Subject: Camera aircraft for our fire and coast stations

Hello,

We watch forests and coast from stations that have no runway. We need an unmanned surveillance aircraft of the flying-wing kind, its body blended into the wing. We would take 20 a year.

It carries our own camera turret: 20 kg, 260 mm across, fixed by six M5 screws on a 165 mm circle, 28 V and 90 W. The cameras need a clear view from the horizon to straight down, ahead and to both sides. We want six hours in the air on ordinary petrol, and 200 km/h to reach a call.

Launch is from our existing catapult. It takes 150 kg at most, pushes at up to 12 g and lets go at 32 m/s. It pushes on the aircraft through four 16 mm pins: two pairs 440 mm apart lengthwise, the front pair 48 mm lower, and 558 mm between left and right. On each side a 6 mm shear pin, 20 mm behind the rear pin and 18 mm below it, holds the aircraft back until release. It comes home into a net, which leaves room for a span of 4.7 m, and is then set down in a cradle.

Between stations it travels in a trailer, so no piece may be longer than 2.4 m or wider than 1.5 m. Two people must put it together with hand tools. It flies in rain. One broken data line must not cost us control in pitch or roll.

Our aim is €60,000 each, without the turret. We take it that you have the usual light-aircraft workshop (composites, machining, sheet metal, welding, joinery, plastics, printing, electronics) and outside suppliers for castings, mouldings, forgings and finishing.

Please tell us early if any of this can't be had together.

Regards,
Head of Air Operations

**Design reasoning**

Positions are in mm: x from the centre line, y aft from the nose, z up from the chord plane.

**1. Loads from catapult, gust and call**
My estimate is 132 kg dry and 162 kg with fuel, over the 150 kg allowed. I size the structure for 162 kg.
- Launch: 162 × 9.81 × 12 = 19.1 kN.
- Gusts, taken as 3.5 g: 5.6 kN.
- Release at 32 m/s gives 627 Pa. On 4.0 m² of wing that needs a lift coefficient of 1,589 / (627 × 4.0) = 0.63, which is moderate. A span of 4.2 m gives this area and fits the net.

**2. Camera in front, propeller behind**
A tractor propeller would turn in front of the cameras, so the engine pushes from a notch in the trailing edge. The turret hangs at y 355 with its tilt axis at z -245. Beside it, nothing ahead of the engine reaches below about z -205.

**3. Fins on booms, and no tailplane**
Fins at the wing tips would stand about 0.7 m behind the centre of gravity. On booms they stand 1.8 m behind it, so tip fins would need about 2.6 times the area. Two 60 × 1.2 aluminium tubes at x ±575 pass the propeller with 185 mm to spare beside their collars. At 200 km/h a fin may push 245 N sideways, 0.86 m behind the boom's collar: 211 N·m / 3,195 mm³ = 66 MPa.
A tailplane would ease trim, but adds a surface and two joints to rig. Four elevons do its work. The price is a small margin of stability.

**4. Keeping the balance forward**
The estimated neutral point is y 1035. The centre of gravity is y 989 empty and 981 full, because the tank sits close to it. Turret and battery go forward, with three 25 mm steel plates of about 14 kg in the nose. Without the plates, balance moves back 14 × 925 / 118 = 110 mm, more than the 46 mm margin. A cheap 7 kg lead-acid battery does useful work there; a light one would need more steel. As the margin rests on an estimate, the neutral point has to be measured, with turret and propeller, before the first flight.

**5. A wing joint at x 660**
The trailer's width sets the joint. Each outer wing carries about 26% of the lift, 1,430 N at 3.5 g, centred 0.61 m outboard. At the outer guide that makes 900 N·m.
- One 6 mm plywood spar, 140 mm high, would see 46 MPa and leave no margin.
- A 50 × 50 × 2.5 aluminium tube sees 900,000 / 7,160 = 126 MPa, about half its yield.

This joiner slides into printed guides in a 60 mm square tube that crosses the body. Two M8 bolts hold it in, and a 12 mm dowel 430 mm ahead stops twist.

**6. Shells that the price allows, but not the catapult**
Carbon sandwich is stiffer and lighter. The 8 m² of skin weighs about 24 kg in polycarbonate (PC) and would weigh about 12 kg in sandwich. But every shell would be laid up by hand, 20 times a year. Vacuum-formed PC needs simple tools and short cycles, so the €60,000 decides for it: 3 mm on the body and 2 mm on the wings. Laser-cut plywood frames, ribs and stringers give the stiffness. The catapult's limit overrules this choice of PC, as the check below shows.

**7. Taking 12 g from four pins**
Each keel carries a 6 mm aluminium plate with two hooks that open aft. A pin pushes with 4.8 kN, or 50 MPa on 16 × 6 mm. Ten M8 bolts spread each plate's 9.5 kN into the keel: 954 N each on average. The pins lie 118 and 70 mm below the bolts' middle, and this lever raises the worst bolt to 1.23 kN, 26 MPa on the plywood. The front pins pass 12 mm below the rear hooks. Each shear pin has its own eye.

**8. Fuel for six hours**
Cruise at 120 km/h with a lift-to-drag ratio of 9 takes about 8.4 kW at the shaft, and 9.5 kW with the generator. At 0.4 kg/kWh, six hours burn 23 kg, or 31 l. A tank filled with 41 l leaves a reserve. Plywood stops with foam hold it fore and aft. Full, it weighs 34 kg and pushes with 4.0 kN at launch.

**9. Engine and propeller**
At 200 km/h, with an assumed drag coefficient of 0.035, drag is 265 N. That is 14.7 kW, or 21 kW through a propeller of 70% efficiency. A 28 kW air-cooled rotary engine covers it and gives 28,000 / 733 = 38 N·m at 7,000 rpm. It drives directly, which saves a belt. The 710 mm propeller then has a tip speed of 260 m/s. Four rubber mounts have M8 bolts right through, so a torn rubber can't drop the engine.

**10. Moving surfaces**

| Axis | Need | Available |
|---|---|---|
| Inner elevon, 30° at 200 km/h | 1,890 Pa × 0.107 m² × 0.175 m × 0.3 = 10.6 N·m | 5.9 N·m rated, 19 peak |
| Same at 120 km/h | 3.8 N·m | same |
| Rudder | under 1 N·m | same |

Full travel at top speed is therefore for short moves only. The smaller outer elevons and the rudders use the same servo, so stations keep one spare. Arm, rod and horn form a parallelogram, and the surface turns as far as its servo. Pan and tilt have the turret's own 2 N·m motors, and the throttle a 1 N·m servo.

**11. Power, data and hoses**
The generator and battery feed a 28 V bus with fuses for its loads. Inner elevons are on one data bus and outer ones on the other, so either bus leaves an elevon on each wing. Looms run aft outside the keels to screwed plugs at wing and boom roots. Fuel units stand on the left shelf, ignition on the right.

**Making, at 20 a year**
- Shells and curved hatches: formed PC, trimmed and drilled; their edges need draft. Flat hatches are routed.
- Frames, ribs and decks: laser-cut plywood, 6 and 9 mm, with slots and tenons that locate each other.
- Fittings: laser-cut or turned aluminium; tubes sawn and drilled; guard hoop bent.
- Elevons and rudders: routed spruce. Propeller: laminated beech, routed and balanced.
- Tank: rotomoulded HDPE, whose tool suits a small run.
- Engine mount: welded steel. Exhaust: welded stainless. Trim weights: laser-cut steel.
- Tank straps, battery box, tray and drip cover: laser-cut and bent aluminium. Skids: laser-cut acetal. Two circuit boards: four-layer FR4.
- Tip blocks, guides and fin covers: printed ASA.
- Bought: engine, servos, hinges, pushrods, battery, radios, sensors, antennas, lights, plugs and fasteners.

**Assembly and service**
1. Slot and bond keels, decks and frames; add the wing tube, tank stops, nose and boom sockets.
2. Bolt on launch plates, engine mount and shelf units.
3. Bond on the lower shells, then lands and upper shells.
4. Build wings and tails; plug in their looms, slide them home and bolt them.
5. Fit engine, propeller and hoop, then turret, avionics, battery and tank.
6. Close the hatches, weigh and balance.

The tank lifts out through two hatches once their crossbar is off. Each elevon and rudder servo has its own cover.

**Check against the brief**
- Turret's M5 circle: met, six holes on 165 mm. Its 28 V and 90 W: **missed**; its 3.2 A and the engine controller's 3 A make 6.2 A on a 6 A rail, which must be rated higher. Holding its 20 kg at 12 g: to be tested.
- View ahead and to the sides: met; the tilt axis lies 40 mm below all that stands beside it, and tilt runs from 10° up to 110° down. Propeller and exhaust stand in the view aft.
- Take-off at 150 kg: **missed**, at an estimated 162 kg. At 150 kg it can carry 18 kg of fuel. Sandwich shells would recover about 12 kg, at a higher price. They must replace the PC: 162 - 12 = 150 kg, with nothing to spare, so the weight of the second computer asked for below comes off the fuel, and the balance has to be worked out again. The buyer wants early word of such conflicts, and has to be told of this one now.
- Six hours: **missed** at the catapult's 150 kg, where 18 kg of fuel last about five hours; with a full tank, to be tested. At 120 kg dry, the lighter aircraft may carry 30 kg, less the second computer's weight, against the 23 kg that six hours burn. Both are estimates: a few kilograms more dry weight would use up the difference, so the aircraft has to be weighed and its burn measured in flight. The engine's maker has to confirm ordinary petrol.
- 200 km/h: to be tested.
- Catapult pins and shear pins: places met. The hooks lie 440 mm apart, the front ones 48 mm lower, with 558 mm between the plates' middles; the eyes lie 20 mm behind and 18 mm below the rear pins. The skids close the hooks inboard, so the buyer has to be asked whether the pins end outside x ±276. Strength at 12 g and release at 32 m/s: to be tested.
- Span: met, 4.20 m over the lights against 4.7 m.
- Net and cradle: to be tested; no net load is known yet, and the buyer must supply it.
- Trailer: met; the body is 2.10 m long with probe and propeller, against 2.4 m, and 1.32 m wide, against 1.5 m; wings and tails are shorter and narrower.
- Two people with hand tools: to be tested. Each wing has two M8 bolts, each tail two M6 screws, and the hoop four.
- Rain: to be tested. Hatches bed on sealant and a cover shields the boards.
- One broken data line: **missed**. If a servo bus breaks, an elevon on each wing stays live, but control with the other pair stuck is not proven and has to be tested. But both buses reach each wing in one loom with one plug; if that breaks, both elevons of the wing stop, so each bus needs its own loom and plug there. There is only one flight computer, with one lead to its one inertial unit and one to the power board, which carries its supply and both buses; a break in either lead, or the computer's failure, loses the aircraft. A second one, with its own sensors, supply and lead to the buses, must be able to take over both buses and the command radio, which now gets its power through the first, and this changeover has to be tested.
- €60,000: not costed. PC shells, laser-cut plywood, one servo type for all surfaces and the lead-acid battery serve it. The aircraft has to be costed with sandwich shells and the second computer, and the buyer told at once if it goes over.

Weak spots: PC grows more with heat than plywood, and 30 K puts about 2,300 × 0.00006 × 30 = 4 MPa into a held skin. Spilt petrol can craze it. Both stay open until sandwich replaces the PC; to fly before then, the belly needs a petrol-proof coating round its coupling and vent. One I accept is that the aircraft flies with its elevons trimmed up, which costs some lift.

One I don't accept is a bare sensor or radio port: one surge could stop both computers. So each of these ports needs suppressor diodes from its lines to ground, on the board beside the plug; they aren't in the model yet. The second computer's ports need the same.

The model that follows still has PC shells, only one computer and one loom to each wing. The missing computer, looms, diodes and belly coating and the overloaded 6 A rail hold up its release for any flight; the shells hold it up for six-hour flights, and until they are changed the aircraft is weighed dry and gets only the fuel that brings it to 150 kg. By my estimate that is 18 kg, less what the second computer, its sensors and its supply weigh.

design.py (build123d, millimetres) builds the pieces and their assembly, and ends with product, the parts list, where each made piece names the folder of its shop programs. Its other words: bodies: what moves as one, the first standing still; joins: how the copies of a body hold; joints: a tree, each at 0 in the pose drawn; loops: pins that close a linkage; cables: drawn only; order: each copy with the way it comes from, and how far; show: about six seconds of the product at work; yearly: how many are made in a year; spec: the ratings, loads, sizes and flows of such a product; drives: what moves each axis; tools: tool points with their payload; balances: it walks, flies, swims or balances. Part 1 of 4:

FILE: design.py
"""Blended-wing surveillance UAV with two tail booms, a rotary pusher engine and a camera turret.

Sizes are in the airframe's coordinates: x to the aircraft's left, y aft from the nose, z up from the chord plane.
"""
import math
from functools import cache

from build123d import *


# Balance: the neutral point lies at y 1035, and the centre of gravity at y 989 with an empty tank and 981 with a full one,
# so the aircraft is stable in pitch by 4 to 5% of its chord. Turret, battery and trim weights stand forward against the engine, and it flies with its elevons trimmed up.

# ---------------------------------------------------------------- mould line
STATION = 100  # the rows below hold one value for each station out from the centre line, and run on straight
LEAD = [-20, 8, 103, 260, 486, 648, 745, 809, 855, 893, 928, 963]
TRAIL = [1842, 1842, 1842, 1842, 1842, 1842, 1840, 1834, 1827, 1820, 1812, 1804]
BELLY = [10.2, 10, 9.4, 8.2, 6.6, 5.3, 4.6, 4.5, 4.5, 4.5, 4.5, 4.5]  # per cent of the chord
ENGINE_BULGE = [64, 58, 22, 0, 0, 0, 0, 0, 0, 0, 0, 0]
CROWN = 10.5  # per cent of the chord
FOIL = {1: (2.05, 0.7, 1.8, 5.4), -1: (1.6, 0.55, 2.6, 3.7)}  # above, below: aft slope, straight from, nose fullness, hollow
TIP_X, TIP_ROUND, TIP_LEAD, TIP_TRAIL = 2083, 150, 120, 90
SINK = 1.5  # the mould line starts past the parting, which gives the rims their draft
OUTSIDE, WING_INSIDE, BODY_INSIDE = 2, 0, -1
BOND, SEAM = 0.14, 0.17  # glue lines: on a face, and between the rims of two skins
RIM = SEAM / 2
LAND_TOP = BODY_INSIDE - BOND
LAND_INSIDE = LAND_TOP - 3
HEIGHT = 375  # chord plane above the floor

# ---------------------------------------------------------------- centre body
ROOT_X, BODY_END = 660, 1832
NOSE_SEAM, BOWL_SEAM = 602, 650  # the shells are split to suit the router
NOTCH, NOTCH_Y, NOTCH_MOUTH, NOTCH_R = 240, 1680, 347, 40
HATCH_NOSE = [(0, 42), (92, 68), (176, 140), (252, 247), (320, 392), (360, 560)]
HATCH_X, REAR_HATCH_X, COWL_END, COWL_ARM = HATCH_NOSE[-1][0], 322, 1708, 24
HATCH_SEAMS = [0, 247, 600, 940, 1256, 1555, 1720]
HATCH_GAP, HATCH_R, LAND, LAND_LAP = 1.2, 7, 22, 14
DECK_Y, LAND_WIDENS = HATCH_SEAMS[4], 1375  # aft of the tank hatch the top is one flat slope
SOLES = {"Nose hatch": 60, "Turret hatch": 65, "Front land": 50}  # their low edges are cut level, to lie on the mill's table
DOOR, DOOR_SIZE = (-255, 1382), (86, 95)
RECESS_Y, RECESS_END, RECESS_W, RECESS_DEPTH = 462, 552, 126, 14
RECESS_FITTINGS = {"Beacon": (0, 0), "Master switch": (-6, 65), "Charge socket": (30, 52)}  # on its floor
RECESS_SCREWS, DOUBLER = [(hand * x, y) for hand in (1, -1) for x, y in ((48, 68), (50, -10))], (116, -19, 77, 2)  # wide, from, to, thick
HATCHES = ["Nose hatch", "Turret hatch", "Mid hatch", "Tank hatch", "Rear hatch", "Cowl strip"]
HATCH_SCREWS = {  # left half
    "Nose hatch": [(85, 79), (208, 198), (200, 236), (70, 236)],
    "Turret hatch": [(200, 258), (70, 258), (306, 386), (346, 548), (312, 589), (105, 589)],
    "Mid hatch": [(312, 611), (105, 611), (349, 672), (349, 775), (349, 885), (312, 929), (105, 929), (0, 929)],
    "Tank hatch": [(312, 951), (105, 951), (349, 990), (349, 1125), (349, 1220), (305, 1245), (105, 1245)],
    "Rear hatch": [(286, 1270), (105, 1270), (286, 1540)],
    "Cowl strip": [(310, 1275), (310, 1325), (305, 1570), (305, 1655), (215, 1655)],
}

# ---------------------------------------------------------------- frames and decks
PLY, THICK_PLY, SLOT_PLAY, TENON = 6, 9, 0.2, 40
FORMER_Y, NOSE_FRAME_Y, MID_FRAME_Y, BOOM_FRAME_Y = 96.5, 317, BOWL_SEAM, 1503
NOSE_BAY, NOSE_KEEL_TOP, NOSE_KEEL_LOW, NOSE_TENONS, ARCH = 134, 40, -125, (-15, -80), 50  # the turret stands between the nose keels
NOSE_KEEL_X, NOSE_DECK_END, TONGUE_Y = NOSE_BAY + THICK_PLY / 2, 238, 230
TRIM_T, TRIM_PLAY, TRIM_BOLTS = 25, 1, (50, -20)
TRIM_WEIGHTS = {"Rear trim weight": 135, "Middle trim weight": 104, "Front trim weight": 59}  # half their width, forward from the former
STRIP_W, BELLY_STRIP = 14, 40  # what backs the seams of the skins
SPAR_Y, SPAR_Z = 1330, 15
CARRY, CARRY_WALL, JOINER, JOINER_WALL = 60, 2.5, 50, 2.5
JOINER_IN, JOINER_OUT, WING_BOLTS = 330, 1550, (390, 500)
GUIDE_L, GUIDE_PLAY, GUIDE_EDGE, JOINER_NOSE, BOLT_PAD = 40, 0.5, 1, (20, 34, 12), (134, 40)  # the nose: long, its tip, its spigot
SLEEVE_D, SLEEVE_WALL, SLEEVE_HOLE = 12, 1.5, 12.2
NUT_BAR = (150, 40, 12)
FRONT_FRAME_Y, REAR_FRAME_Y = SPAR_Y - (CARRY + PLY) / 2, SPAR_Y + (CARRY + PLY) / 2
FIREWALL_Y, FIREWALL_X, SHIELD = 1666, 535, 0.5
KEEL_X, KEEL_LAP = 273, -30
BAY = KEEL_X - PLY / 2
NOSE_DECK_Z, TURRET_DECK_Z, FLOOR_Z, SHELF_Z = -60, -30, -68, -14  # top faces
DECK_TENONS = {"Turret deck": (390, 570), "Tank floor": (720, 980, 1230), "Shelf": (1430, 1560)}
SHELF_X = 125
HAND_HOLE, HAND_HOLE_Y = (180, 80), 200  # one near each end of the tank's floor, whose middle carries the fuel
DOWEL_Y, DOWEL_Z, DOWEL_D = 900, 10, 12
PLUG_Y, PLUG_Z, PLUG_D, PLUG_SCREWS, PLUG_WAY = 1420, -2, 20, 36, 34
PLUG_THREAD, PLUG_BACK = (-THICK_PLY - 2, -THICK_PLY - 12), -40  # from the face that the flange bears on
LOOM_X, LOOM_Z, LOOM_Y, KEEL_PORT, FIREWALL_PORT = 320, 68, 540, (1476, 38, 36), (136, -2, 32)
FIREWALL_LEADS = {  # each lead's own hole in a grommet: outboard, up, diameter
    1: {"fuel": (4, -6, 7), "throttle": (6, 6, 4), "sensor": (-6, 6, 4)},
    -1: {"generator": (-6, -6, 7), "oil": (6, -7, 4), "spark 1": (-6, 6, 5), "spark 2": (6, 6, 5)},
}
PINS = ((800, -150), (1240, -102))  # of the catapult, either side of the centre of gravity; the front pair lies lower, and passes under the rear hooks
LUG_FORE, LUG_AFT, LUG_T, LUG_PIN, LUG_JAW, LUG_TOP = 70, 40, 6, 16, 20, 8
LUG_ROWS, LUG_COLUMNS, LUG_WINDOW = (-52, -12), range(755, 1256, 125), (80, 40)
EYE, EYE_D, EYE_WAY = (PINS[1][0] + LUG_AFT / 2, PINS[1][1] - (LUG_PIN + LUG_JAW) / 2), 6.2, 10  # the hold-back's shear pin, and its way through the skid
SKID_T, SKID_ENDS, SKID_SOLE = 10, (660, 1350), ((720, -192), (1290, -136))
SKID_BOLTS = [(y - 40, z - 10) for y, z in PINS]

# ---------------------------------------------------------------- outer wings
HINGE_Y, SHROUD = 1632, 12
WING_END = HINGE_Y - SHROUD
REAR_SPAR_Y = 1591.5
TIP_BLOCK_X, EDGE_TRIM = 1885, 7
ELEVONS = {"Inner elevon": (664, 1276, 950, 11, (710, 995, 1230)), "Outer elevon": (1280, 1882, 1560, 9, (1325, 1605, 1835))}  # ends, horn, hinge height, hinges
SERVO_RIB = 21  # from the horn's plane to the middle of the rib that carries the servo
RIB_X = [ROOT_X + BOND + THICK_PLY / 2, ELEVONS["Inner elevon"][2] - SERVO_RIB, 1278, ELEVONS["Outer elevon"][2] - SERVO_RIB, TIP_BLOCK_X - BOND - PLY / 2]
FRONT_SPAR_Y, FRONT_SPAR_SWEEP, SPAR_LAP = 1000, 15.5, 12
STRINGERS, STRINGER = {"A": 1120, "B": 1245, "C": 1375, "D": 1475}, (4, 14)  # under each skin
NOSE_STRIP_W = 22
BAYS, BAY_L, BAY_Y, BAY_STEP, BAY_SKIN, BAY_R = (-128, 161), 180, 14, 6, 3, 8  # the hollows in an elevon's underside
PANEL_LAP, PANEL_T = 10, 0.4
HORN_PLATE, HORN_SCREWS = (40, 46, 2), (28, 34)
ROD, CRANK_AFT, CRANK_DOWN, LEVER_T = 87, 8, 50, 4  # arm and horn are alike: a parallelogram
SERVO = (64, 26, 61)  # long, thick, deep
SERVO_OFFSET, SERVO_SCREWS, HUB_SQUARE, HUB_FIT = 16, (80, 14), 10, 0.05
COVER_W, COVER_T, COVER_AT, COVER_SCREWS = 126, 1.2, (18, -97), (124, 76)
COVER_HOLE, COVER_REACH = 89, 48  # two holes run together: the servo slides out of its rib and drops through the outer one
HINGE_D, HINGE_FORE, HINGE_AFT, HINGE_BLOCK = 6, 54, 30, (30, 16)
LIGHT_Y = 1510

# ---------------------------------------------------------------- booms, fins and hoop
BOOM_X, BOOM_FALL, BOOM_D, BOOM_WALL = 575, 5, 60, 1.2
BOOM_ROOT, BOOM_END, BOOM_SCREWS = -150, 772, (-25, -85)  # along the boom from the trailing edge
SOCKET_D, SOCKET_WALL, SOCKET_END, SOCKET_PORT, SOCKET_PORT_D = 65, 2.3, 3.8, -380, 16
SOCKET_FRONT = (REAR_FRAME_Y - PLY / 2 + BOND - BODY_END) / math.cos(math.radians(BOOM_FALL))  # right through the rear spar frame
PLUG_BORE, PLUG_FRONT, PLUG_END, CAP_CONE = 45, -100, 40, 5
COLLAR_D, COLLAR_FRONT, COLLAR_END = 70, 4, 110
HOOP_AT, HOOP_D, HOOP_WALL, HOOP_SHOULDER, HOOP_SLOPE, HOOP_R, HOOP_CROWN_R = 22, 25, 1.5, 180, 26, 65, 480
HOOP_FOOT, HOOP_SCREWS, SPIGOT_D, SPIGOT_LOW, SPIGOT_TOP = 39, (54, 79), 21.7, 18, 92
FIN_CANT, FIN_SWEEP, FIN_LEAD, FIN_CHORD, FIN_H, FIN_HALF, FIN_ROUND = 12, 43, 715, 370, 354, 21, 32
FIN_CORNER, POD_FRONT, POD_TAPER, POD_END = 20, 560, 800, 1092
STUB_H, STUB_OUT, STUB_ENDS, STUB_R = 328, 32, (1055, 1362), (19, 11)
RUDDER_H, RUDDER_CHORD, RUDDER_SHROUD = 146, 76, 7  # the height is that of its horn
RUDDER_ENDS, RUDDER_HINGES = (-195, 55), (-170, -60, 35)  # down the hinge line from the horn
RUDDER_SPAR_Y, FIN_LOOM_Y, FIN_SPAR_Y = -20.5, -54, -163  # from the hinge line
FIN_COVER, FIN_COVER_AT, FIN_COVER_SCREWS, FIN_OPENING = (116, 120, 1.6), (69, -102), (96, 98), (76, 96)  # the rudder's servo comes out here

# ---------------------------------------------------------------- engine and propeller
ENGINE_Z, MOUNT_BOLTS, MOUNT_TUBES = -20, (140, 60), (196, 56)
MOUNT_PLATE, MOUNT_TUBE_D, MOUNT_TUBE_WALL, ISOLATOR = (226, 82, 4), 16, 1.2, (40, 25)
ISOLATOR_NECK, REBOUND, SNUBBER = 16, (32, 16), (8.4, 34, 2)
ENGINE_Y = FIREWALL_Y + THICK_PLY + SHIELD + ISOLATOR[1]
ROTOR_AT, ROTOR_R, FINS, FLANGE_AT = 110, 106, 40, 200  # along the crank from the engine's front face
CARB = (135, 100, -70)
PROP_D, PROP_HUB, PROP_PCD, PROP_PILOT, PROP_POSE, TRAILING_RIDGE, CRUSH = 710, 52, 80, 25, 3, 5, (104, 6)
BLADE = [(0, 124, 62, 0), (12, 123, 62, 0), (30, 118, 62, 1), (60, 98, 56, 8), (95, 76, 40, 24), (135, 70, 24, 30), (180, 69, 16, 26), (225, 65, 12, 22), (270, 58, 9.5, 18), (310, 49, 7.5, 16), (338, 39, 6, 15), (355, 24, 4.5, 14)]  # radius, chord, thickness, pitch angle
EXHAUST_D, EXHAUST_WALL, EXHAUST_BOLTS, EXHAUST_Z, GASKET = 32, 1.5, 56, -118, 1

# ---------------------------------------------------------------- fuel, turret and avionics
TANK, TANK_Y, TANK_R, TANK_WALL, PAD = (500, 490, 190), 945, 30, 3.5, 6  # swollen by petrol, it still clears the launch plates' bolts
TANK_PAD, TANK_PLAY = (280, 120, 20), 14  # foam at each end takes up the moulding's scatter and its swelling
BULKHEAD, SPACER_X, SPACER_TENON = (296, 150), 88, 30  # they take the fuel's surge at launch and in the net
BEAD_X, BEAD_R, BEAD_EDGE = 80, 14, 8  # stiffening beads in top and bottom
NECKS, NECK_HOLE, PUMP_PORT = ((0, 815), (0, 1045)), 72, (54, 16)
PUMP_PORTS, VENT, DRAIN = {"fill": -21, "power": -7, "fuel": 7, "vent": 21}, (36, 1268), (36, 668)
STRAP_X, STRAP_W, STRAP_T, STRAP_FOOT, STRAP_R = 165, 25, 1.5, 26, 3
TURRET_Y, TURRET_OPENING, TURRET_PCD, TILT_Z, BALL_R = 355, 264, 165, -245, 125
RING = (250, 140, 8)
RING_PCD, DECK_HOLE = 226, 185
TRAY, TRAY_Y, TRAY_FLANGE, TRAY_FEET, DAMPER = (440, 220, 2), 440, 14, (410, 190), (20, 25)
TRAY_Z = TURRET_DECK_Z + DAMPER[1]
DRIP, DRIP_Y, DRIP_T, DRIP_FOOT, DRIP_SCREWS = (384, 104, 84), -52, 1, 26, (-TRAY_FEET[1] / 2, -10)  # the roof over the boards
BOARDS = {"Power board": ((110, -55), (150, 96)), "Flight computer": ((-105, -55), (120, 96))}  # middle on the tray, size
BOARD_T, BOARD_EDGE, STANDOFF, STANDOFF_HOLE = 1.6, 5, 10, 4.2
PLUGS = {  # where each loom leaves its board
    "Power board": {"battery": (-52, -32), "generator": (52, -32), "charge": (-64, -14), "master": (-40, -4), "stop": (62, -6), "right wing": (-61, 32), "right rudder": (-43, 32),
                    "left rudder": (-30, 32), "left wing": (-12, 32), "turret": (14, 32), "engine": (28, 32), "computer": (45, 32), "beacon": (61, 32)},
    "Flight computer": {"power": (46, -28), "inertial": (46, 8), "video radio": (42, 32), "encoder": (18, 32), "air data": (-18, 32), "command radio": (-42, 32)},
}
SOCKETS = {"Radio": 3, "Inertial unit": 3, "Video encoder": 3, "Air data unit": 4, "Engine controller": 7, "Oil tank": 1, "Fuel valve": 3, "Fuel filter": 2}  # in a row on top
SOCKET_PITCH, SOCKET_H = 14, 6
UNITS = {"Radio": ([(135, 62), (-135, 62)], (100, 70, 28)), "Inertial unit": ([(-4, -28)], (44, 44, 26)), "Video encoder": ([(42, 85)], (60, 40, 22)), "Air data unit": ([(-42, 85)], (60, 40, 20))}
SHELF_UNITS = {  # petrol on the left, ignition on the right
    "Fuel valve": ((195, 1440), (70, 40, 36)), "Fuel filter": ((195, 1550), (90, 36, 22)), "Oil tank": ((-205, 1424), (116, 80, 66)), "Engine controller": ((-195, 1545), (110, 90, 28))}
OIL_CAP, OIL_HOLE = (-246, 1397, 88), 46  # close under the service door
REGULATOR, REGULATOR_STUDS = (70, 110, 32), (-20, 20)  # it hangs under the nose, with its fins in the airstream
BATTERY, BATTERY_Y, BATTERY_LEAD, BOX_T, CLEAT = (190, 110, 125), 165, (58, 59, 88), 2, (120, 16)
PROBE_Z, PROBE_D, PROBE_BORE, PROBE_OUT, PROBE_IN, PROBE_DRAIN = -16, 14, 6, -132, 80, -40
BUSH_D, BUSH_NECK, BUSH_BORE, BUSH_L, BUSH_Y = 30, 21.8, 14.25, 12, FORMER_Y - THICK_PLY / 2 - TRIM_T
STOP_Y, STATIC_PORT = 578, (430, 1100)  # the ports lie where the belly's pressure is that of the free air
FITTINGS = {  # on each skin: x, y
    "Nose hatch": {"Nose dome": (0, 143)}, "Turret hatch": {"Stop switch": (0, STOP_Y)}, "Mid hatch": {"Blade antenna": (0, 868)},
    "Left shoulder skin": {"Oblong antenna": (592, 1168)}, "Right shoulder skin": {"Round antenna": (-612, 1195)}, "Nose bowl": {"Regulator": (-200, 585)},
    "Left belly": {"Vent mast": VENT, "Static port": STATIC_PORT}, "Right belly": {"Fuelling coupling": (-VENT[0], VENT[1]), "Static port": (-STATIC_PORT[0], STATIC_PORT[1])},
}
STUD_L, STUD_HOLE, STUD_PAD, PILOT = 16, 12.5, (24, 2), 2.2
LARGE_WASHERS = {5: (5.3, 15, 1.2), 6: (6.4, 18, 1.6), 8: (8.4, 24, 2)}  # ISO 7093
LOCK_WASHERS = {6: (6.5, 10.8, 1.8), 8: (8.7, 13.5, 2.5)}  # wedge-locking pairs, DIN 25201

LOW = (Align.CENTER, Align.CENTER, Align.MIN)
HANDS = ((1, "Left"), (-1, "Right"))


def tan(angle):
    return math.tan(math.radians(angle))


def sin(angle):
    return math.sin(math.radians(angle))


def cos(angle):
    return math.cos(math.radians(angle))


def corners(w, h):
    return [(a * w / 2, b * h / 2) for a in (-1, 1) for b in (-1, 1)]


def circle_of(pcd, count, start=0):
    return [(pcd / 2 * cos(start + 360 * k / count), pcd / 2 * sin(start + 360 * k / count)) for k in range(count)]


def facing(origin, z, x=None):
    return Location(Plane(origin, x_dir=x, z_dir=z))


def handed(place, hand, even="x"):
    """The same place on the other side, for a piece that is mirrored in, or even about, its own x or z."""
    if hand > 0:
        return place
    p = Plane(place)
    origin, x, z = (Vector(-v.X, v.Y, v.Z) for v in (p.origin, p.x_dir, p.z_dir))
    return facing(origin, z, -x) if even == "x" else facing(origin, -z, x)


def across(y):
    """Where a frame stands."""
    return facing((0, y, 0), (0, -1, 0), (1, 0, 0))


def along(x):
    """Where a rib stands."""
    return facing((x, 0, 0), (1, 0, 0), (0, 1, 0))


BOOM = Location((BOOM_X, BODY_END, 0), (-BOOM_FALL, 0, 0))
FIN = BOOM * Rot(0, -FIN_CANT, 0) * Rot(0, 90, 0)  # x down the fin, y aft, z outboard
RUDDER = Pos(-RUDDER_H, FIN_LEAD + FIN_CHORD + RUDDER_H * tan(FIN_SWEEP) - RUDDER_CHORD / cos(FIN_SWEEP)) * Rot(0, 0, -FIN_SWEEP)  # on the fin
HOOP = Pos(-BOOM_X, 0, 0) * BOOM * Pos(0, HOOP_AT, 0)
ENGINE = Pos(0, ENGINE_Y, ENGINE_Z)
FRONT_SPAR = facing((ROOT_X, FRONT_SPAR_Y, 0), (sin(FRONT_SPAR_SWEEP), -cos(FRONT_SPAR_SWEEP), 0), (cos(FRONT_SPAR_SWEEP), sin(FRONT_SPAR_SWEEP), 0))
NOTCH_WAY = Vector(NOTCH_MOUTH - NOTCH, BODY_END - NOTCH_Y, 0).normalized()
NOTCH_RIB = facing((NOTCH, NOTCH_Y, 0), NOTCH_WAY.cross(Vector(0, 0, 1)), NOTCH_WAY) * Pos(0, 0, 1 + PLY / 2)
AFT = Rot(-90, 0, 0)  # turns a piece's z to +y


# ================================================================ the mould line
def faired(row, x):
    """A fair curve that follows a row of station values, without quite meeting them."""
    k, t = divmod(abs(x) / STATION, 1)
    a, b, c, d = (row[abs(i)] if i < len(row) else row[-1] + (row[-1] - row[-2]) * (i - len(row) + 1) for i in range(int(k) - 1, int(k) + 3))
    return (a * (1 - t) ** 3 + b * (3 * t**3 - 6 * t * t + 4) + c * (-3 * t**3 + 3 * t * t + 3 * t + 1) + d * t**3) / 6


def foil(u, side, full):
    """The aerofoil, of height 1; it sinks away as a tip rounds off."""
    slope, straight, nose, hollow = FOIL[side]
    return full * (slope * (1 - u) - max(1 - u / straight, 0) ** 3 * (slope - nose * u**0.5 + hollow * u)) - (1 - full) * u * (1 - u)


def fullness(span, tip, length):
    return math.sqrt(1 - (max(span - tip + length, 0) / length) ** 2)


def wing_line(x, u, side):
    """The mould line of body and wing at x and at the share u of the chord: (y, height from the chord plane)."""
    full = fullness(abs(x), TIP_X, TIP_ROUND)
    lead, trail = faired(LEAD, x) + TIP_LEAD * (1 - full), faired(TRAIL, x) - TIP_TRAIL * (1 - full)
    depth = (trail - lead) * (CROWN if side > 0 else faired(BELLY, x)) / 100
    return lead + (trail - lead) * u, depth * foil(u, side, full) + (side < 0) * faired(ENGINE_BULGE, x) * u * u - SINK


def fin_line(x, u, side):
    """The same for a fin, whose leading edge flares into the boom."""
    full, sweep = fullness(-x, FIN_H, FIN_ROUND), FIN_LEAD - x * tan(FIN_SWEEP)
    lead, trail = sweep - 100 * math.exp(x / 25) + FIN_ROUND * (1 - full), sweep + FIN_CHORD - FIN_ROUND * (1 - full)
    return lead + (trail - lead) * u, FIN_HALF * foil(u, -1, full) - SINK


def skin_point(line, x, u, side, out):
    """The point that stands out from the mould line, and the normal there."""
    (y, z), (ya, za), (yb, zb) = line(x, u, side), line(x + 1e-3, u, side), line(x, u + 1e-6, side)
    n = Vector(1, (ya - y) * 1e3, (za - z) * 1e3).cross(Vector(0, (yb - y) * 1e6, (zb - z) * 1e6)).normalized()
    return Vector(x + n.X * out, y + n.Y * out, side * (z + n.Z * out)), Vector(n.X, n.Y, side * n.Z)


def share(line, x, y):
    lead, trail = line(x, 0, 1)[0], line(x, 1, 1)[0]
    return max((y - lead) / (trail - lead), 1e-5)


def height(x, y, side, out, line=wing_line):
    """z of the surface that stands out from the mould line, over a point of the plan."""
    point, normal = skin_point(line, x, share(line, x, y), side, 0)
    return point.Z + out / normal.Z


def seat(x, y, out, r=0, side=1, line=wing_line):
    """A place on that surface, z pointing out; with r, where a disc of that radius lies against it from inside."""
    point, normal = skin_point(line, x, share(line, x, y), side, out)
    rim = [skin_point(line, x + a, share(line, x + a, y + b), side, out)[0] - point for a, b in circle_of(2 * r, 8)] if r else []
    sag = min([0, *(v.dot(normal) * (r / v.length) ** 2 for v in rim)])
    return facing(point + normal * sag, normal, Vector(0, side, 0).cross(normal))


TIP_TURNS = (0, 11, 22, 33, 44, 55, 65, 75, 85)
SECTIONS = {
    "body": (wing_line, range(-680, 681, 40)),
    "wing": (wing_line, [640, 680, 730, 790, 860, 940, 1040, 1160, 1300, 1440, 1570, 1680, 1770, 1840, 1890, *(TIP_X - TIP_ROUND * (1 - sin(a)) for a in TIP_TURNS)]),
    "fin": (fin_line, [-h for h in (0, 10, 22, 36, 54, 76, 104, 140, 185, 228, 262, 285, 302, 314, *(FIN_H - FIN_ROUND * (1 - sin(a)) for a in TIP_TURNS))]),
}


@cache
def dome(part, side, out):
    """All that lies under one surface, lofted through its aerofoil sections."""
    line, stations = SECTIONS[part]
    ts = [0.002 + k / 24 for k in range(25)]
    sections = [Wire([Edge.make_spline([skin_point(line, x, 1.04 * t * t, side, out)[0] for t in ts], parameters=ts)]) for x in stations]
    return Solid.extrude(Shell.make_loft(sections).face(), (0, 0, -side * 300))


def shell(plan, side, outer, inner, holes=(), sole=RIM):
    """A formed skin between two bodies, trimmed to its plan and to the parting; holes: (place, diameter, countersink)."""
    with BuildPart() as p:
        extrude(plan.moved(Pos(0, 0, side * sole)), amount=260, dir=(0, 0, side))
        add(outer, mode=Mode.INTERSECT)
        add(inner, mode=Mode.SUBTRACT)
        if holes:
            add([drill(d, sink).moved(place) for place, d, sink in holes], mode=Mode.SUBTRACT)
    return p.part


@cache
def drill(d, sink):
    """A hole through a skin, from z = 0 down."""
    if not sink:
        return rod(d, -30, 30)
    return turned((0, 8), (sink + 2, 8), (sink + 2, 1), (d, (d - sink) / 2), (d, -14), (0, -14)).transform_geometry(Matrix())


def mirrored(part):
    with BuildPart() as p:
        add(part)
        mirror(about=Plane.YZ, mode=Mode.REPLACE)
    return p.part


def band(x0, x1, y0, y1, mode=Mode.ADD, r=0):
    """A rectangle by its edges, not yet added to any sketch."""
    return Pos((x0 + x1) / 2, (y0 + y1) / 2) * (RectangleRounded(abs(x1 - x0), abs(y1 - y0), r, mode=Mode.PRIVATE) if r else Rectangle(abs(x1 - x0), abs(y1 - y0), mode=Mode.PRIVATE))


def disc(x, y, d):
    return Pos(x, y) * Circle(d / 2, mode=Mode.PRIVATE)


def plate(outline, thick, cuts=(), tabs=()):
    """A flat piece, even about z = 0."""
    with BuildPart() as p:
        with BuildSketch():
            add(outline)
            if tabs:
                add(list(tabs))
            if cuts:
                add(list(cuts), mode=Mode.SUBTRACT)
        extrude(amount=thick / 2, both=True)
    return p.part


def web(place, runs, thick, inside=BODY_INSIDE, line=wing_line):
    """The outline of an upright plate that fits between the skins; runs: (from, to, the surface that its top edge meets)."""

    def edge(a, b, side, out):
        for k in range(25):
            s = a + (b - a) * (1 - cos(180 * k / 24)) / 2
            faces = [(place * Pos(s, 0, z)).position for z in (-thick / 2, thick / 2)]
            yield s, side * min(side * height(v.X, v.Y, side, out - BOND, line) for v in faces)

    low = list(edge(runs[0][0], runs[-1][1], -1, inside))
    edges, last = [Edge.make_spline([Vector(*v) for v in low])], low[0]
    for a, b, top in runs:
        high = list(edge(a, b, 1, top))
        edges += [Edge.make_line(last, high[0]), Edge.make_spline([Vector(*v) for v in high])]
        last = high[-1]
    face = Face(Wire([*edges, Edge.make_line(last, low[-1])]))
    return face if face.normal_at().Z > 0 else -face


# ================================================================ centre body: shells, hatches and lands
@cache
def hatch_line(grow):
    """The outline of the whole row of hatches, grown by so much."""
    ways = Edge.make_spline([Vector(*v) for v in HATCH_NOSE], tangents=[Vector(1, 0), Vector(0.12, 1)])
    nose = [ways @ (k / 10) + (ways % (k / 10)).cross(Vector(0, 0, grow)) for k in range(11)]
    side = [(nose[-1].X, DECK_Y + grow), (REAR_HATCH_X + grow, DECK_Y + grow), (REAR_HATCH_X + grow, COWL_END + grow)]
    with BuildSketch() as s:
        with BuildLine():
            Spline([(-v.X, v.Y) for v in nose[:0:-1]] + nose)
            Polyline(nose[-1], *side, *[(-x, y) for x, y in side[::-1]], (-nose[-1].X, nose[-1].Y))
        make_face()
        fillet(s.vertices().group_by(Axis.Y)[-1], HATCH_R)
    return s.sketch


def body_plan(x0, x1, y0, y1, side):
    with BuildSketch() as s:
        Polygon((0, -50), (ROOT_X - RIM, -50), (ROOT_X - RIM, BODY_END), (NOTCH_MOUTH, BODY_END), (NOTCH, NOTCH_Y), (-NOTCH, NOTCH_Y),
                (-NOTCH_MOUTH, BODY_END), (-ROOT_X, BODY_END), (-ROOT_X, -50), align=None)
        fillet([v for v in s.vertices() if abs(abs(v.X) - NOTCH_MOUTH) < 1], NOTCH_R)
        fillet([v for v in s.vertices() if abs(abs(v.X) - NOTCH) < 1], HATCH_R)
        add(band(x0, x1, y0, y1), mode=Mode.INTERSECT)
        if side > 0:
            add([hatch_line(HATCH_GAP / 2), disc(HATCH_X - 2, DECK_Y - 2, 9)], mode=Mode.SUBTRACT)  # with a relief for the tank hatch's corner
    return s.sketch


@cache
def faired_boom(side, out):
    """The body's surface with the fairing over the left boom's socket."""
    fairing = Solid.make_cylinder(SOCKET_D / 2 + BOND + out - BODY_INSIDE, 420, Plane(BOOM * Pos(0, -380, 0) * AFT * Rot(0, 0, -90 * side + 180)))
    return dome("body", side, out) + fairing


def lug_slots():
    return [Pos(KEEL_X + (PLY + LUG_T) / 2, y + (LUG_AFT - LUG_FORE) / 2) * SlotOverall(LUG_FORE + LUG_AFT + 10, 13, rotation=90, mode=Mode.PRIVATE) for y, _ in PINS]


@cache
def plan_of(name):
    """The plan that a formed piece of the centre body is trimmed to."""
    with BuildSketch() as s:
        if name == "Nose bowl":
            add(band(-ROOT_X, ROOT_X, -50, BOWL_SEAM - RIM))
            add(disc(0, TURRET_Y, TURRET_OPENING), mode=Mode.SUBTRACT)
        elif name == "Nose rim":
            add(body_plan(-ROOT_X, ROOT_X, -50, NOSE_SEAM - RIM, 1))
        elif name == "Belly":
            add(body_plan(RIM, ROOT_X, BOWL_SEAM + RIM, BODY_END, -1))
            add(lug_slots(), mode=Mode.SUBTRACT)
        elif name == "Shoulder skin":
            add(body_plan(0, ROOT_X, NOSE_SEAM + RIM, BODY_END, 1))
        elif name == "Front land":
            add(hatch_line(LAND_LAP) & band(-ROOT_X, ROOT_X, 0, DECK_Y))
            add(land_windows(), mode=Mode.SUBTRACT)
        elif name == "Hatch bar":
            add(band(LAND + 2 - HATCH_X, HATCH_X - LAND - 2, HATCH_SEAMS[3] - LAND, HATCH_SEAMS[3] + LAND))
        elif name == "Belly strip":
            add(band(-BELLY_STRIP / 2, BELLY_STRIP / 2, MID_FRAME_Y + PLY, FIREWALL_Y - 2))
        else:
            k = HATCHES.index(name)
            add(hatch_line(-HATCH_GAP / 2) & band(-ROOT_X, ROOT_X, HATCH_SEAMS[k] + HATCH_GAP / 2, HATCH_SEAMS[k + 1] - HATCH_GAP / 2))
    return s.sketch


def land_windows():
    """The last is the length of two hatches, so that the tank lifts out."""
    with BuildSketch() as s:
        for first, last, ledge in ((0, 1, LAND), (1, 2, LAND + 20), (2, 4, LAND + 1)):
            add(hatch_line(-LAND) & band(-ROOT_X, ROOT_X, HATCH_SEAMS[first] + LAND, HATCH_SEAMS[last] - ledge))
        fillet([v for v in s.vertices() if abs(v.X) > 1], 10)
        add(disc(0, STOP_Y - 6, 44))
    return s.sketch


@cache
def screws_of(hatch):
    if hatch == "Service door":
        return [(DOOR[0] + a, DOOR[1] + b) for a, b in corners(DOOR_SIZE[0] - 20, DOOR_SIZE[1] - 20)]
    return [(hand * x, y) for x, y in HATCH_SCREWS[hatch] for hand in ((1, -1) if x else (1,))]


def land_under(y):
    return "Rear land" if y > DECK_Y else "Hatch bar" if abs(y - HATCH_SEAMS[3]) < LAND else "Front land"


def land_screws(name):
    return [(x, y) for hatch in (*HATCHES, "Service door") for x, y in screws_of(hatch) if land_under(y) == name]


DECK = seat(0, HATCH_SEAMS[5], 0)
DECK_SLOPE = Plane(DECK).z_dir.get_angle(Vector(0, 0, 1))
FLATS = {"Rear hatch": OUTSIDE, "Cowl strip": OUTSIDE, "Service door": OUTSIDE, "Rear land": LAND_TOP}  # on that slope: where the top face lies


def down_slope(y):
    return (y - DECK.position.Y) / cos(DECK_SLOPE)


def on_top(x, y, out, r=0):
    """A place on the hatches, or on what lies under them."""
    return seat(x, y, out, r) if y < DECK_Y else DECK * Pos(x, down_slope(y), out)


def deck_plan(name):
    """The outline of a flat piece, measured along the slope."""
    strip = lambda x0, x1, y0, y1, r=0: band(x0, x1, down_slope(y0), down_slope(y1), r=r)
    door = lambda grow: Pos(DOOR[0], down_slope(DOOR[1])) * RectangleRounded(DOOR_SIZE[0] + 2 * grow, DOOR_SIZE[1] + 2 * grow, HATCH_R + grow, mode=Mode.PRIVATE)
    gap, half, seam = HATCH_GAP / 2, REAR_HATCH_X - HATCH_GAP / 2, HATCH_SEAMS[5]
    with BuildSketch() as s:
        if name == "Service door":
            add(door(-gap))
        elif name == "Rear hatch":
            add(strip(COWL_ARM - half, half - COWL_ARM, DECK_Y + gap, seam - gap))
            add([door(gap), door(gap).moved(Pos(-COWL_ARM, 0))], mode=Mode.SUBTRACT)
        elif name == "Cowl strip":
            end, arm = COWL_END - HATCH_GAP, half - COWL_ARM + HATCH_GAP
            side = [(arm, seam + gap), (arm, DECK_Y + gap), (half, DECK_Y + gap), (half, end), (NOTCH + (end - NOTCH_Y) * NOTCH_WAY.X / NOTCH_WAY.Y, end), (NOTCH, NOTCH_Y)]
            Polygon(*[(x, down_slope(y)) for x, y in [*side, *((-x, y) for x, y in side[::-1])]], align=None)
            fillet([v for v in s.vertices() if v.Y > down_slope(seam + 10)], HATCH_R)
            add([disc(hand * (arm - 2), down_slope(seam + gap) - 2, 9) for hand, _ in HANDS], mode=Mode.SUBTRACT)  # reliefs for the rear hatch's corners
        else:
            inner, ledge = BAY, DOOR[0] + DOOR_SIZE[0] / 2 + LAND_LAP
            add([strip(-half + 1, half - 1, DECK_Y + HATCH_GAP, LAND_WIDENS), strip(-half - LAND_LAP, half + LAND_LAP, LAND_WIDENS, NOTCH_Y - 4)])
            add([strip(ledge, inner, DECK_Y + LAND + 6, seam - LAND - 6), strip(-inner, inner, DOOR[1] + DOOR_SIZE[1] / 2 + LAND_LAP, seam - LAND - 6),
                 strip(-inner, inner, seam + LAND + 6, FIREWALL_Y - LAND)], mode=Mode.SUBTRACT)
            fillet(s.vertices(), 6)
            add(disc(OIL_CAP[0], down_slope(OIL_CAP[1]), OIL_HOLE), mode=Mode.SUBTRACT)
    return s.sketch


def deck_plate(name):
    """Its top face lies at z = 0."""
    with BuildPart() as p:
        extrude(deck_plan(name), amount=OUTSIDE - BODY_INSIDE, dir=DOWN)
        for place, d, sink in deck_holes(name):
            with Locations(place.position):
                CounterSinkHole(d / 2, sink / 2, counter_sink_angle=90) if sink else Hole(d / 2)
    return p.part


def deck_place(name):
    return DECK * Pos(0, 0, FLATS[name]) if name in FLATS else Pos()


def deck_holes(name):
    return [(deck_place(name).inverse() * place, d, sink) for place, d, sink in holes_of(name)]


BEACON = seat(0, RECESS_END, OUTSIDE) * Rot(-5, 0, 0) * Pos(0, RECESS_Y - RECESS_END, -RECESS_DEPTH)  # on the recess's floor


def fittings_of(name):
    """What is mounted on a skin: (piece, its place outside, the place inside of each of its nuts)."""
    side, mounts = -1 if name.endswith(("bowl", "belly")) else 1, []
    for piece, (x, y) in FITTINGS.get(name, {}).items():
        inside = seat(x, y, BODY_INSIDE, STUD_PAD[0] / 2, side)
        mounts.append((piece, seat(x, y, OUTSIDE + (0.1 if name in HATCHES else 0.3), side=side), [inside * Pos(0, along) for along in studs_of(piece)]))
    if name == "Turret hatch":
        mounts += [(piece, BEACON * Pos(at), [BEACON * Pos(*at, BODY_INSIDE - OUTSIDE - DOUBLER[3] - 0.1)]) for piece, at in RECESS_FITTINGS.items()]
    return mounts


def studs_of(piece):
    return REGULATOR_STUDS if piece == "Regulator" else (0,)


def holes_of(name):
    """The drilled holes of a formed piece: (place, diameter, countersink)."""
    holes = [(place * Pos(0, along), STUD_HOLE, 0) for piece, place, _ in fittings_of(name) for along in studs_of(piece)]
    if name in HATCHES or name == "Service door":
        holes += [(on_top(x, y, OUTSIDE), 4.5, 9) for x, y in screws_of(name)]
    if name == "Turret hatch":
        holes += [(BEACON * Pos(at), 4.5, 9) for at in RECESS_SCREWS]
    if name.endswith(("land", "bar")):
        holes += [(on_top(x, y, LAND_TOP), 4.5, 0) for x, y in land_screws(name)]
    if name == "Nose bowl":
        holes += [(Pos(0, faired(LEAD, 0) + 3, PROBE_Z) * Rot(90, 0, 0), PROBE_D + 0.5, 0)]
    if name == "Left belly":
        holes += [(facing((x, y, height(x, y, -1, OUTSIDE)), (0, 0, -1)), d, 0) for x, y, d in [(*DRAIN, 6), *((x, SPAR_Y, 20) for x in WING_BOLTS)]]
        holes += [(BOOM * Pos(0, s, -SOCKET_D / 2 - 4) * Rot(180, 0, 0), 13, 0) for s in BOOM_SCREWS]
    return holes


def body_shell(name, side):
    return shell(plan_of(name), side, dome("body", side, OUTSIDE), dome("body", side, BODY_INSIDE), holes_of(name), SOLES.get(name, RIM))


def make_nose_bowl():
    return body_shell("Nose bowl", -1)


def make_nose_rim():
    return body_shell("Nose rim", 1)


@cache
def make_left_belly():
    return shell(plan_of("Belly"), -1, faired_boom(-1, OUTSIDE), faired_boom(-1, BODY_INSIDE), holes_of("Left belly"))


def make_right_belly():
    return mirrored(make_left_belly())


@cache
def shoulder():
    return shell(plan_of("Shoulder skin"), 1, faired_boom(1, OUTSIDE), faired_boom(1, BODY_INSIDE))


def drilled(part, name):
    with BuildPart() as p:
        add(part)
        add([drill(d, sink).moved(place) for place, d, sink in holes_of(name)], mode=Mode.SUBTRACT)
    return p.part


def make_left_shoulder_skin():
    return drilled(shoulder(), "Left shoulder skin")


def make_right_shoulder_skin():
    return drilled(mirrored(shoulder()), "Right shoulder skin")


def make_nose_hatch():
    return body_shell("Nose hatch", 1)


@cache
def recessed(out):
    """The body's surface with the ramp that the beacon stands in."""
    deeper, length = OUTSIDE - out, 2 * (RECESS_END - RECESS_Y)
    grow = deeper * tan(25)
    low, high = (band(-RECESS_W / 2 + 8 - g, RECESS_W / 2 - 8 + g, -length - g, length / 2 - 12 + g, r=6 + g).moved(BEACON * Pos(0, 0, z - deeper)).wire()
                 for g, z in ((grow, 0), (grow + 30 / tan(50), 30)))
    return dome("body", 1, out) - Solid.make_loft([low, high], ruled=True)


def make_turret_hatch():
    return shell(plan_of("Turret hatch"), 1, recessed(OUTSIDE), recessed(BODY_INSIDE), holes_of("Turret hatch"), SOLES["Turret hatch"])


def make_mid_hatch():
    return body_shell("Mid hatch", 1)


def make_tank_hatch():
    return body_shell("Tank hatch", 1)


def make_rear_hatch():
    return deck_plate("Rear hatch")


def make_cowl_strip():
    return deck_plate("Cowl strip")


def make_service_door():
    return deck_plate("Service door")


def make_front_land():
    """The ledge under the hatches"""
    return shell(plan_of("Front land"), 1, dome("body", 1, LAND_TOP), dome("body", 1, LAND_INSIDE), holes_of("Front land"), SOLES["Front land"])


def make_rear_land():
    return deck_plate("Rear land")


def make_hatch_bar():
    """The land's crossbar over the tank; it comes away with the tank hatch"""
    return shell(plan_of("Hatch bar"), 1, dome("body", 1, LAND_TOP), dome("body", 1, LAND_INSIDE), holes_of("Hatch bar"))


def make_belly_strip():
    """Laps the seam between the bellies"""
    return shell(plan_of("Belly strip"), -1, dome("body", -1, LAND_TOP), dome("body", -1, LAND_INSIDE))


def make_recess_doubler():
    """Stiffens the recess's floor under the beacon, the master switch and the charge socket"""
    w, y0, y1, thick = DOUBLER
    return plate(band(-w / 2, w / 2, y0, y1, r=8), thick, [*(disc(*at, STUD_HOLE) for at in RECESS_FITTINGS.values()), *(disc(*at, 4.5) for at in RECESS_SCREWS)])


def nose_point(x, z, side, inside):
    """The point of a skin's inner face, less the glue line, that stands z from the parting; and the normal there."""
    low, high = 1e-6, 0.1
    for _ in range(30):
        point, normal = skin_point(wing_line, x, (low + high) / 2, side, inside - BOND)
        low, high = ((low + high) / 2, high) if side * point.Z < z else (low, (low + high) / 2)
    return point, normal


def strip_front(x, z, side, inside):
    point, normal = nose_point(x, z, side, inside)
    return point.Y + (point.X - x) * normal.X / normal.Y


def strip_plan(x, inside, width):
    """Front and back of a level strip that lies in the leading edge."""
    front = max(strip_front(x, 0, side, inside) for side in (1, -1))
    return front, front + width * math.hypot(1, faired(LEAD, x + 0.5) - faired(LEAD, x - 0.5))


STRIPS = {"Chine strip": (RIM, ROOT_X - THICK_PLY - 2 * BOND, BODY_INSIDE, STRIP_W), "Nose strip": (ROOT_X + BOND, TIP_BLOCK_X - BOND, WING_INSIDE, NOSE_STRIP_W)}


def edge_strip(name):
    """Its front edge is shaped to both skins, and laps their seam."""
    x0, x1, inside, width = STRIPS[name]

    def section(x):
        front, back = strip_plan(x, inside, width)
        upper, lower = ([Vector(x, strip_front(x, z, side, inside), side * z) for z in (THICK_PLY / 4, THICK_PLY / 2)] for side in (1, -1))
        rest = [upper[1], Vector(x, back, THICK_PLY / 2), Vector(x, back, -THICK_PLY / 2), lower[1]]
        return Wire([Edge.make_three_point_arc(Vector(x, front, 0), *half) for half in (upper, lower)] + [Edge.make_line(a, b) for a, b in zip(rest, rest[1:])])

    with BuildPart() as p:
        add(Solid.make_loft([section(x0 + (x1 - x0) * k / 32) for k in range(33)]))
    return p.part


@cache
def make_left_chine_strip():
    """Round the body's leading edge"""
    return edge_strip("Chine strip")


def make_right_chine_strip():
    return mirrored(make_left_chine_strip())


# ================================================================ centre body: frames, keels and decks
SLOT, MORTISE = PLY + SLOT_PLAY, PLY + 0.34  # in thin and in thick plywood
RIB_FACE = ROOT_X - BOND - THICK_PLY


def slot(x, y, w, h):
    return band(x - w / 2, x + w / 2, y - h / 2, y + h / 2)


def keel_slots(lap):
    return [band(x - SLOT / 2, x + SLOT / 2, -300, lap) for x in (-KEEL_X, KEEL_X)]


def frame_outline(y, half, thick, land_x):
    runs = [(-half, -land_x, BODY_INSIDE), (-land_x, land_x, LAND_INSIDE), (land_x, half, BODY_INSIDE)] if land_x else [(-half, half, LAND_INSIDE)]
    return web(across(y), runs, thick)


def socket_hole(y, thick):
    """Where the boom's socket passes a frame on its slant."""
    return Pos(BOOM_X, (BODY_END - y) * tan(BOOM_FALL)) * SlotOverall(SOCKET_D + 0.5 + thick * tan(BOOM_FALL), SOCKET_D + 0.2, rotation=90, mode=Mode.PRIVATE)


def mount_holes(z=ENGINE_Z, d=9):
    return [disc(x, z + dz, d) for x, dz in corners(*MOUNT_BOLTS)]


def nose_keel_mortises(z, width):
    return [slot(x, z, width, TENON + SLOT_PLAY) for x in (-NOSE_KEEL_X, NOSE_KEEL_X)]


def trim_holes(d):
    return [disc(hand * TRIM_BOLTS[0], TRIM_BOLTS[1], d) for hand, _ in HANDS]


def trim_y(name):
    return FORMER_Y - THICK_PLY / 2 - TRIM_T * (list(TRIM_WEIGHTS).index(name) + 0.5)


def trim_weight(name, cuts):
    """Fitted to the inside of the nose"""
    half = TRIM_WEIGHTS[name]
    return plate(web(across(trim_y(name)), [(-half, half, LAND_INSIDE - TRIM_PLAY)], TRIM_T, BODY_INSIDE - TRIM_PLAY), TRIM_T, cuts)


def make_rear_trim_weight():
    """Slotted for the probe's bush and hose, and relieved under two hatch screws."""
    x, y = HATCH_SCREWS["Nose hatch"][0]
    reliefs = [band(hand * x - 13, hand * x + 13, height(x, y, 1, OUTSIDE) - 20, 100, r=4) for hand, _ in HANDS]
    return trim_weight("Rear trim weight", [*trim_holes(9), disc(0, PROBE_Z, BUSH_D + 2), band(-6, 6, PROBE_Z, 100), *reliefs])


def make_middle_trim_weight():
    return trim_weight("Middle trim weight", [*trim_holes(9), disc(0, PROBE_Z, BUSH_NECK + 0.2)])


def make_front_trim_weight():
    return trim_weight("Front trim weight", [*trim_holes(8), disc(0, PROBE_Z, PROBE_D + 1)])  # M8


def make_nose_former():
    cuts = [*trim_holes(9), *nose_keel_mortises(NOSE_TENONS[0], THICK_PLY + 0.34), slot(0, NOSE_DECK_Z - PLY / 2, 3 * TENON + SLOT_PLAY, MORTISE), band(-8, 8, PROBE_Z - 8, PROBE_Z + 36, r=6)]
    return plate(frame_outline(FORMER_Y, 158, THICK_PLY, 0), THICK_PLY, cuts)


def make_nose_frame():
    """An arch over the turret, with a ledge for each nose keel."""
    ledges = band(-NOSE_BAY - THICK_PLY - SLOT_PLAY, NOSE_BAY + THICK_PLY + SLOT_PLAY, NOSE_KEEL_LOW - SLOT_PLAY / 2, TURRET_DECK_Z - THICK_PLY + SLOT_PLAY / 2)
    return plate(frame_outline(NOSE_FRAME_Y, 300, PLY, 0), PLY, [*keel_slots(0), band(-NOSE_BAY, NOSE_BAY, -300, ARCH, r=25), ledges])

def make_nose_keel():
    """Carries battery and trim weights past the turret, back to the mid frame."""
    y0, step, y1 = FORMER_Y + THICK_PLY / 2, NOSE_FRAME_Y - PLY / 2, MID_FRAME_Y - PLY / 2
    with BuildSketch() as s:
        add([band(y0, step, NOSE_KEEL_LOW, NOSE_KEEL_TOP), band(step, y1, NOSE_KEEL_LOW, TURRET_DECK_Z - THICK_PLY)])
        add(web(along(NOSE_KEEL_X), [(y0, y1, LAND_INSIDE)], THICK_PLY), mode=Mode.INTERSECT)
    tenons = [slot(FORMER_Y + 1, NOSE_TENONS[0], THICK_PLY + 2, TENON), slot(MID_FRAME_Y - 1, NOSE_TENONS[1], PLY + 2, TENON)]
    return plate(s.sketch, THICK_PLY, [slot(BATTERY_Y, NOSE_DECK_Z - PLY / 2, 2 * TENON + SLOT_PLAY, MORTISE)], tenons)


def make_mid_frame():
    cuts = [*keel_slots(0), *(band(hand * 140, hand * 230, 10, 125, r=35) for hand, _ in HANDS), band(-110, 110, -150, -100, r=22), *nose_keel_mortises(NOSE_TENONS[1], THICK_PLY + SLOT_PLAY),
            *(disc(x, LOOM_Z - 18, 44) for x in (-LOOM_X, LOOM_X)), *(disc(x, 0, 60) for x in (-405, 405))]
    return plate(frame_outline(MID_FRAME_Y, 475, PLY, HATCH_X + LAND_LAP + 2), PLY, cuts)


def spar_frame(y, cuts):
    tenons = [slot(hand * (RIB_FACE + THICK_PLY / 2 - 1), SPAR_Z, THICK_PLY + 2, CARRY) for hand, _ in HANDS]
    ways = [disc(x, LOOM_Z, 34) for x in (-LOOM_X, -150, 0, 150, LOOM_X)]
    seam = band(-BELLY_STRIP / 2 - 0.5, BELLY_STRIP / 2 + 0.5, -300, height(BELLY_STRIP / 2, y + PLY / 2, -1, LAND_INSIDE - BOND))
    return plate(frame_outline(y, RIB_FACE, PLY, REAR_HATCH_X + LAND_LAP + 2), PLY, [*keel_slots(KEEL_LAP), *ways, seam, *cuts], tenons)


def make_front_spar_frame():
    return spar_frame(FRONT_FRAME_Y, mount_holes()[1::2])


def make_rear_spar_frame():
    hole = socket_hole(REAR_FRAME_Y, PLY)
    return spar_frame(REAR_FRAME_Y, [*mount_holes(), hole, hole.moved(Pos(-2 * BOOM_X, 0))])


def make_boom_frame():
    x0 = KEEL_X + PLY / 2
    outline = web(across(BOOM_FRAME_Y), [(x0, REAR_HATCH_X + LAND_LAP + 2, LAND_INSIDE), (REAR_HATCH_X + LAND_LAP + 2, RIB_FACE, BODY_INSIDE)], PLY)
    return plate(outline, PLY, [socket_hole(BOOM_FRAME_Y, PLY), disc(440, 15, 50)], [slot(RIB_FACE + THICK_PLY / 2 - 1, 20, THICK_PLY + 2, TENON)])


SHIELD_SCREWS = [(hand * x, z) for hand, _ in HANDS for x, z in ((215, 10), (215, -18))]


def firewall_holes():
    return [*mount_holes(d=ISOLATOR_NECK), *(disc(hand * FIREWALL_PORT[0], *FIREWALL_PORT[1:]) for hand, _ in HANDS)]


def make_firewall():
    cuts = [*firewall_holes(), *(disc(x, z, PILOT) for x, z in SHIELD_SCREWS), *(slot(x, 4, MORTISE, 24 + SLOT_PLAY) for x in (-KEEL_X, KEEL_X))]
    return plate(frame_outline(FIREWALL_Y + THICK_PLY / 2, FIREWALL_X, THICK_PLY, REAR_HATCH_X + LAND_LAP + 2), THICK_PLY, cuts)


def make_firewall_shield():
    outline = web(across(FIREWALL_Y + THICK_PLY + SHIELD / 2), [(-NOTCH, NOTCH, LAND_INSIDE - 0.5)], SHIELD, BODY_INSIDE - 0.5)
    return plate(outline, SHIELD, [*firewall_holes(), *(disc(x, z, 3.4) for x, z in SHIELD_SCREWS)])


def make_keel():
    laps = [band(y - SLOT / 2, y + SLOT / 2, 0, 300) for y in (NOSE_FRAME_Y, MID_FRAME_Y)] + [band(FRONT_FRAME_Y - SLOT / 2, REAR_FRAME_Y + SLOT / 2, KEEL_LAP, 300)]
    decks = (("Turret deck", TURRET_DECK_Z, THICK_PLY), ("Tank floor", FLOOR_Z, PLY), ("Shelf", SHELF_Z, PLY))
    mortises = [slot(y, z - t / 2, TENON + SLOT_PLAY, t + SLOT_PLAY) for deck, z, t in decks for y in DECK_TENONS[deck]]
    windows = [band(LOOM_Y - 110, LOOM_Y + 50, 5, 80, r=35), band(710, 940, 22, 115, r=45), band(1000, 1230, 22, 90, r=32), disc(*KEEL_PORT)]
    bolts = [disc(y, z, 8.4) for y in LUG_COLUMNS for z in LUG_ROWS]
    return plate(web(along(KEEL_X), [(268, FIREWALL_Y, LAND_INSIDE)], PLY), PLY, [*laps, *mortises, *windows, *bolts], [slot(FIREWALL_Y + THICK_PLY / 2 - 1, 4, THICK_PLY + 2, 24)])


def root_holes():
    return [disc(DOWEL_Y, DOWEL_Z, DOWEL_D + 0.2), band(1060, 1240, -5, 70, r=35)]


def plug_holes(x, y):
    return [disc(x, y, PLUG_D + 0.5), *(disc(x + a, y + b, PILOT) for a, b in circle_of(PLUG_SCREWS, 2))]


def make_body_rib():
    cuts = [*root_holes(), disc(PLUG_Y, PLUG_Z, PLUG_WAY), slot(SPAR_Y, SPAR_Z, CARRY + 2 * PLY + SLOT_PLAY, CARRY + SLOT_PLAY), slot(BOOM_FRAME_Y, 20, MORTISE, TENON + SLOT_PLAY)]
    return plate(web(along(RIB_FACE + THICK_PLY / 2), [(800, 1788, BODY_INSIDE)], THICK_PLY), THICK_PLY, cuts)


def make_notch_rib():
    return plate(web(NOTCH_RIB, [(6, 150, BODY_INSIDE)], PLY), PLY)


BOX_SCREWS = [(x, BATTERY_Y + y) for x, y in corners(BATTERY[0] + 34, 68)]
BOX_INSIDE = (BATTERY[0] + 1, BATTERY[1] + 1, BATTERY[2] + 2 / 3 * PAD)  # it squeezes its foam pad by a third
CLEAT_Y = [BATTERY_Y + way * (BOX_INSIDE[1] + PLY) / 2 for way in (-1, 1)]


def make_nose_deck():
    tenons = [slot(0, FORMER_Y + 1, 3 * TENON, THICK_PLY + 2), *(slot(hand * (NOSE_KEEL_X - 1), BATTERY_Y, THICK_PLY + 2, 2 * TENON) for hand, _ in HANDS)]
    mortises = [slot(0, y, 2 * TENON + SLOT_PLAY, SLOT) for y in CLEAT_Y]
    return plate(band(-NOSE_BAY, NOSE_BAY, FORMER_Y + THICK_PLY / 2, NOSE_DECK_END), PLY, [*(disc(x, y, 4.5) for x, y in BOX_SCREWS), *mortises], tenons)


def make_battery_cleat():
    return plate(band(-CLEAT[0] / 2, CLEAT[0] / 2, 0, CLEAT[1]), PLY, tabs=[band(-TENON, TENON, -PLY, 1)])


def deck(name, x0, y0, y1, thick, cuts, tabs=()):
    tenons = [slot(x * (KEEL_X - 1), y, PLY + 2, TENON) for y in DECK_TENONS[name] for x in ((1, -1) if x0 < 0 else (1,))]
    return plate(band(x0, BAY, y0 + PLY / 2, y1), thick, cuts, [*tenons, *tabs])


def make_turret_deck():
    cuts = [disc(0, TURRET_Y, DECK_HOLE), *(disc(x, TURRET_Y + y, 5.5) for x, y in circle_of(RING_PCD, 6)), *(disc(x, TRAY_Y + y, 4.5) for x, y in corners(*TRAY_FEET))]
    x, y = FITTINGS["Nose bowl"]["Regulator"]
    tongue = band(SLOT_PLAY / 2 - NOSE_BAY, NOSE_BAY - SLOT_PLAY / 2, TONGUE_Y, TURRET_Y)
    return deck("Turret deck", -BAY, NOSE_FRAME_Y, MID_FRAME_Y - PLY / 2, THICK_PLY, [*cuts, band(x + 5, x + 45, y - 36, y + 28, r=12)], [tongue])


STRAP_SPAN, STRAP_H = TANK[1] + 2 * TANK_PLAY, TANK[2] + 2 / 3 * PAD  # inside: it squeezes its foam pad by a third
STRAP_SCREWS = STRAP_SPAN + 2 * STRAP_T + 34
SPACER = (STRAP_SPAN / 2 + PLY, FRONT_FRAME_Y - PLY / 2 - TANK_Y)  # from the tank's middle: bulkhead's back, frame's face


def make_tank_floor():
    cuts = [*(disc(x, TANK_Y + y, 4.5) for x, y in corners(2 * STRAP_X, STRAP_SCREWS)), *(disc(hand * VENT[0], VENT[1] - 6, 20) for hand, _ in HANDS)]
    mortises = [slot(x, TANK_Y + y, SLOT, SPACER_TENON + SLOT_PLAY) for x, y in corners(2 * SPACER_X, sum(SPACER)) if y > 0]
    notches = [band(x - SLOT / 2, x + SLOT / 2, MID_FRAME_Y, TANK_Y - SPACER[0] + SLOT_PLAY / 2) for x in (-SPACER_X, SPACER_X)]
    hand_holes = [Pos(0, TANK_Y + y) * SlotOverall(*HAND_HOLE, mode=Mode.PRIVATE) for y in (-HAND_HOLE_Y, HAND_HOLE_Y)]
    return deck("Tank floor", -BAY, MID_FRAME_Y, FRONT_FRAME_Y - PLY / 2, PLY, [*cuts, *mortises, *notches, *hand_holes])


def make_tank_bulkhead():
    w, h = BULKHEAD
    return plate(band(-w / 2, w / 2, 0, h), PLY, [slot(x, h / 2, SLOT, TENON + SLOT_PLAY) for x in (-SPACER_X, SPACER_X)])


def tank_spacer(end, *tabs):
    a, h = SPACER[0], BULKHEAD[1]
    return plate(band(a, end, 0, h), PLY, tabs=[slot(a - PLY / 2 + 1, h / 2, PLY + 2, TENON), *tabs])


def make_tank_spacer():
    return tank_spacer(SPACER[1], slot(sum(SPACER) / 2, 1 - PLY / 2, SPACER_TENON, PLY + 2))


def make_short_tank_spacer():
    """Its whole foot is a tenon."""
    end = TANK_Y - MID_FRAME_Y - PLY / 2
    return tank_spacer(end, band(SPACER[0], end, -PLY, 1))


def make_tank_pad():
    return plate(slot(0, 0, *TANK_PAD[:2]), TANK_PAD[2])


def foot_holes(size):
    """A unit's two feet stand out at its front and back, near opposite corners."""
    return [(hand * (size[0] / 2 - 12), hand * (size[1] / 2 + 8)) for hand, _ in HANDS]
